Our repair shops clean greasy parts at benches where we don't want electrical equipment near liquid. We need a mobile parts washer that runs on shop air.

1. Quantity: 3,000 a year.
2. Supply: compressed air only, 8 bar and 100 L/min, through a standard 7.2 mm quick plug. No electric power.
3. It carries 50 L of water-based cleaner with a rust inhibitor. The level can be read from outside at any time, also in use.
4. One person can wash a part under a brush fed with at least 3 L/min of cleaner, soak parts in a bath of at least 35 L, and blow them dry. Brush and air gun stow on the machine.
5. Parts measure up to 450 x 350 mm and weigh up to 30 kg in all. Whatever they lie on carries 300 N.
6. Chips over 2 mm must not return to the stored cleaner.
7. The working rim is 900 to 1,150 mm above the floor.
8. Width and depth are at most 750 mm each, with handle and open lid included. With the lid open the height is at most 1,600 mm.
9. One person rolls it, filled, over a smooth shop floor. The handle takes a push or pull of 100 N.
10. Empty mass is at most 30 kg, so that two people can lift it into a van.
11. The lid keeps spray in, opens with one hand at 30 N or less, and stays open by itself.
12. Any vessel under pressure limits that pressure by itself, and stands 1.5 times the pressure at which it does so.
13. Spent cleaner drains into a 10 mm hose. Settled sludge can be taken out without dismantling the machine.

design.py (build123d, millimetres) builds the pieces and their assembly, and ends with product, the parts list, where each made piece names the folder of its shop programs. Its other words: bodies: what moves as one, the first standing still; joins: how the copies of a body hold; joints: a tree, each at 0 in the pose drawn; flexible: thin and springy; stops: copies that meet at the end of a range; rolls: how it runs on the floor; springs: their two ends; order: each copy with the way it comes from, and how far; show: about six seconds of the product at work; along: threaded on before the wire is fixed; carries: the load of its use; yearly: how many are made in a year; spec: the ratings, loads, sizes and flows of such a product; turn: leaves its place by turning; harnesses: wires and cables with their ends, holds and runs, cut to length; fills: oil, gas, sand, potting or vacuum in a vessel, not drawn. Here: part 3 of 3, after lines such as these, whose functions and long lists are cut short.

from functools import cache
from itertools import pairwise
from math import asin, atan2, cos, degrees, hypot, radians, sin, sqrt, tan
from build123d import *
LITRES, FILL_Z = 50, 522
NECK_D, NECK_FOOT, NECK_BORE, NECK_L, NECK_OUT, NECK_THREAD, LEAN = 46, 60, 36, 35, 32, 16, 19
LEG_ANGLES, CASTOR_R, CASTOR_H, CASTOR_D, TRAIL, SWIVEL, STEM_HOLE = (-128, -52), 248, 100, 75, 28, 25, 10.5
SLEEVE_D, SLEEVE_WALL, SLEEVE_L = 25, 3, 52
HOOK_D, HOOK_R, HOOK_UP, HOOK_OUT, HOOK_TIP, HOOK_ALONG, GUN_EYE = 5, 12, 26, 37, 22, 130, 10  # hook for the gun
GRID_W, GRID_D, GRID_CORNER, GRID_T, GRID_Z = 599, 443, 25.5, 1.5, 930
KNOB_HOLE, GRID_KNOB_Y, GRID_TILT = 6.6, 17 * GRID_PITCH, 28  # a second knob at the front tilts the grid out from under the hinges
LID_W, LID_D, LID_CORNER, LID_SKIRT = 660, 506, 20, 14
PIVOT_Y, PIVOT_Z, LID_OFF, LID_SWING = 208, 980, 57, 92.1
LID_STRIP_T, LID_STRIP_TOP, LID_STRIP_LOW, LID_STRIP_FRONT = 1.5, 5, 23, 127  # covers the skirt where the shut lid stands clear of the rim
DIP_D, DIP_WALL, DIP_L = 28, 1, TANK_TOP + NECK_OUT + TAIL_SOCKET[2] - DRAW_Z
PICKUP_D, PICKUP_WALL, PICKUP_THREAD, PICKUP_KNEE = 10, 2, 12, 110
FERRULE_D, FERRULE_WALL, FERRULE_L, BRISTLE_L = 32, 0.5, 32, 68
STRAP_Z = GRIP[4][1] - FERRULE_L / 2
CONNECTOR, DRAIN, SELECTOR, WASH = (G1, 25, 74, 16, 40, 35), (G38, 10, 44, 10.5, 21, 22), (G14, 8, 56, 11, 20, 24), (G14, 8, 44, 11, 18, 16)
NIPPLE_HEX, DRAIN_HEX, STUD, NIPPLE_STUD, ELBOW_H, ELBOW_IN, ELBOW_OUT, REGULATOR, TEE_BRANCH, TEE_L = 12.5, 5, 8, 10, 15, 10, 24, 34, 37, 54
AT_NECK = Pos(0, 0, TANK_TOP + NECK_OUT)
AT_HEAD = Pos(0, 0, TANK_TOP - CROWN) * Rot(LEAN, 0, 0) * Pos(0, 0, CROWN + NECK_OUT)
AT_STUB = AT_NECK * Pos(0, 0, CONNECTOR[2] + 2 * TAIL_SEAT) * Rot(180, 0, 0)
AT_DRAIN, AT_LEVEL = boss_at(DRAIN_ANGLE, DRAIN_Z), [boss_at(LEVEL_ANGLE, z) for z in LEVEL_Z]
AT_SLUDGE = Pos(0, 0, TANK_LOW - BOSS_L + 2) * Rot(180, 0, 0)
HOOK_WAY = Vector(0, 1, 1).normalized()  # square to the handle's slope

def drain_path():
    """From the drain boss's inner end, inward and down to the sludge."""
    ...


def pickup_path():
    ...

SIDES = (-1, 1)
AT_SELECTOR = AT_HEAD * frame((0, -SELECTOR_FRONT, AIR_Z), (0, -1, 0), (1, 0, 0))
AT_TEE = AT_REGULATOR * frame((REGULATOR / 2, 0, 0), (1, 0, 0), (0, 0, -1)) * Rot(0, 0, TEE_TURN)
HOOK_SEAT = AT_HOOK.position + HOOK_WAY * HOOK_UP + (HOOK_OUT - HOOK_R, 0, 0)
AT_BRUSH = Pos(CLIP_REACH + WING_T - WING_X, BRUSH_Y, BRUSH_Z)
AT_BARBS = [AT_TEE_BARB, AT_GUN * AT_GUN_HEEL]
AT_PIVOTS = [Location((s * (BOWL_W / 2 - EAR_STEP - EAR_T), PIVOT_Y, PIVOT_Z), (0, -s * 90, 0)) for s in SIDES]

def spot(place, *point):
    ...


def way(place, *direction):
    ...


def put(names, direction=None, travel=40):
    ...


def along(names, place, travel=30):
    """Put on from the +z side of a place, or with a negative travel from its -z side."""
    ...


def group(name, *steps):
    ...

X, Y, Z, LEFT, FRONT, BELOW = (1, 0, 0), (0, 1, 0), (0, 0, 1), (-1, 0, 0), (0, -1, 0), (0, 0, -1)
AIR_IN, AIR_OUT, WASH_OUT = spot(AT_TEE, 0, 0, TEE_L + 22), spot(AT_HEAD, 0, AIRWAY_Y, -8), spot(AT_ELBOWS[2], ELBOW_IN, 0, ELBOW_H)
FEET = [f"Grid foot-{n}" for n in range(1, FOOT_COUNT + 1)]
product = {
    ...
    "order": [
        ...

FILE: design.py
        group("controls", put("Control head-1"), along("Union ring-3", AT_HEAD, -20), along("Coupling nut-3", AT_HEAD, 90), along("Pickup tube-1", AT_HEAD, -20),
              along("Nipple-1", AT_SELECTOR), along("Selector valve-1, Selector lever-1, Selector grip-1", AT_SELECTOR), put("@flow valve", X),
              put("Wash nipple-1", X), put("Wash valve-1, Wash ball-1, Wash handle-1", X), put("Elbow-3", X),  # after the regulator, which swings through their place as it is screwed on
              along("@poppet", AT_HEAD), along("Relief spring-1", AT_HEAD), along("Relief cap-1", AT_HEAD, 60),
              put("Gauge-1, Gauge dial-1, Gauge pointer-1", LEFT, 20), put("Inlet tee-1", X), put("Air plug-1", X), along("Air barb-1, Crimp sleeve-1", AT_BARBS[0])),
        {"put": ["@controls"], "path": [way(AT_HEAD, 0, 0, PICKUP_KNEE - NECK_L / 2), (0, 0, 560)]},
        *[step for n in (1, 2) for step in (group(f"support {n}", put(f"Support-{n}"), put(f"Handle sleeve-{n}", FRONT)), put(f"@support {n}", Z, 60))],
        *[group(f"ear {n}", put(f"Hinge ear-{n}"), along(f"Pivot nut-{n}", p, -20)) for n, p in enumerate(AT_PIVOTS, 1)],
        group("basin", put("Basin-1"), put("Floor bar-1", BELOW), put("@ear 1", X), put("@ear 2", LEFT), put("Drain stub-1", BELOW), put("Basin socket-1, Basin socket-2", BELOW),
              put("Drain bridge-1", Z), put("Tie bridge-1", BELOW), put("Tie bridge-2", Y), put("Strainer-1", Z), put("Strainer screw-1", Z),
              put("Elbow-4", Y), put("Bulkhead socket-1", FRONT), put("Elbow-5", FRONT)), put("@basin", Z, 70),
        group("handle", put("Handle-1"), put("Gun hook-1", HOOK_WAY)), put("@handle", Z, SLEEVE_L + 3),
        put(", ".join(f"Lock screw-{n}" for n in range(1, 7)), FRONT, 12),
        group("lid", put("Lid-1"), put("Wing left-1, Wing right-1", FRONT), put("Clip-1, Brush strap-1", X), put("Hose hanger-1", FRONT), put("Knob-3", Y), put("Knob washer-1", FRONT), put("Knob screw-3", FRONT)),
        {"put": ["@lid"], "path": [(0, 3.2, 0), (0, 0, 110)]},
        put("Friction washer-1, Friction washer-2", FRONT, 100),
        *[{"put": [f"{c}-{n}"], "path": [(-s * 12, 0, 0), (0, -100, 0), (0, 0, 100)]} for n, s in enumerate(SIDES, 1) for c in ("Disc spring", "Pivot screw")],
        put("Lid strip-1", BELOW, 30),
        group("brush", put("Brush handle-1"), put("Ferrule-1", BELOW), put("Bristles-1", BELOW), put("Brush inlet-1", Z)),
        {"put": ["@brush"], "turn": {"at": spot(AT_BRUSH, FERRULE_D / 2, 0, STRAP_Z), "axis": Y, "angle": 7}, "path": [(9, 0, 75), (60, 0, 0)]},
        group("grid", put("Grid-1"), put(", ".join(FEET), BELOW), put("Knob-1, Knob-2", Z), put("Knob screw-1, Knob screw-2", BELOW)),
        {"put": ["@grid"], "turn": {"at": (0, GRID_D / 2, GRID_Z), "axis": LEFT, "angle": GRID_TILT}, "path": [(0, -65, 0), (0, 0, 200)]},
        group("gun", put("Blow gun-1"), along("Gun orifice-1", AT_BARBS[1], 20), along("Air barb-2, Crimp sleeve-2", AT_BARBS[1])),
        {"put": ["@gun"], "turn": {"at": HOOK_SEAT + (0, 0, HOOK_R), "axis": FRONT, "angle": 90}, "path": [(0, 0, HOOK_TIP), (60, 0, 0)]},
    ],
    "show": [
        {"move": {"swivel 1": -SWIVEL, "swivel 2": -SWIVEL}, "seconds": 0.3}, {"move": {"roll": 200}, "seconds": 0.8},
        {"move": {"connector": -90}, "seconds": 0.5}, {"move": {"selector": -90}, "seconds": 0.5}, {"move": {"regulator": -180, "flow": 360, "wash": 90}, "seconds": 0.7},
        {"move": {"wash": 0, "selector": 90}, "seconds": 0.7}, {"move": {"connector": 0}, "seconds": 0.5}, {"move": {"lid": LID_SWING}, "seconds": 1.2}, {"move": {"lid": 0}, "seconds": 1.1},
    ],
    "carries": [{"on": ["Grid-1"], "newtons": 300}],
    "fills": [{"in": "Tank bottom-1", "of": "water", "litres": LITRES}],  # a water-based cleaner with rust inhibitor, in the tank of both halves
    "spec": {
        "size": [LID_W + 2 * LID_STRIP_T, None, None], "grams": 33500 + 1000 * LITRES,
        "mates": [["Inlet tee-1", "G1/4 port", spot(AT_TEE, 0, 0, TEE_L), X], ["Sludge boss-1", "G1/2 port", AT_SLUDGE.position, BELOW], ["Drain boss-1", "G3/8 port", AT_DRAIN.position, way(AT_DRAIN, 0, 0, 1)]],
        "loads": [{"in": "Tank bottom-1", "bar": 1}, {"in": "Tank top-1", "bar": 1}, {"on": "Handle-1", "newtons": 100, "way": Y}],  # the tank works at 0.5 bar, is relieved at 0.57 and proved at 1
        "flows": [
            {"of": "air", "bar": 0.5, "in": AIR_IN, "out": AIR_OUT, "open": {"selector": -90}, "shut": {"selector": 0}, "bore": 2},  # 8 bar as far as the regulator and the gun
            {"of": "air", "bar": 0.5, "in": AIR_OUT, "out": spot(AT_SELECTOR, 3 - SELECTOR[2] / 2, 0, 0), "open": {"selector": 90}, "shut": {"selector": -90}, "bore": 5},  # vent
            {"of": "water", "bar": 0.5, "in": spot(AT_HEAD, *(pickup_path() @ 0.99)), "out": WASH_OUT, "open": {"wash": 90}, "shut": {"wash": 0}, "bore": 5},  # to the brush's hose
            {"of": "water", "bar": 0.5, "in": spot(AT_NECK, 0, 0, 20 - DIP_L), "out": spot(AT_STUB, 0, 0, -12), "open": {"connector": 0}, "shut": {"connector": -90}, "bore": 20},
            {"of": "water", "bar": 0.5, "in": spot(AT_DRAIN, *(drain_path() @ 0.99)), "out": spot(AT_DRAIN, 0, 0, 70), "open": {"drain": -90}, "shut": {"drain": 0}, "bore": 7},
        ],
    },
}
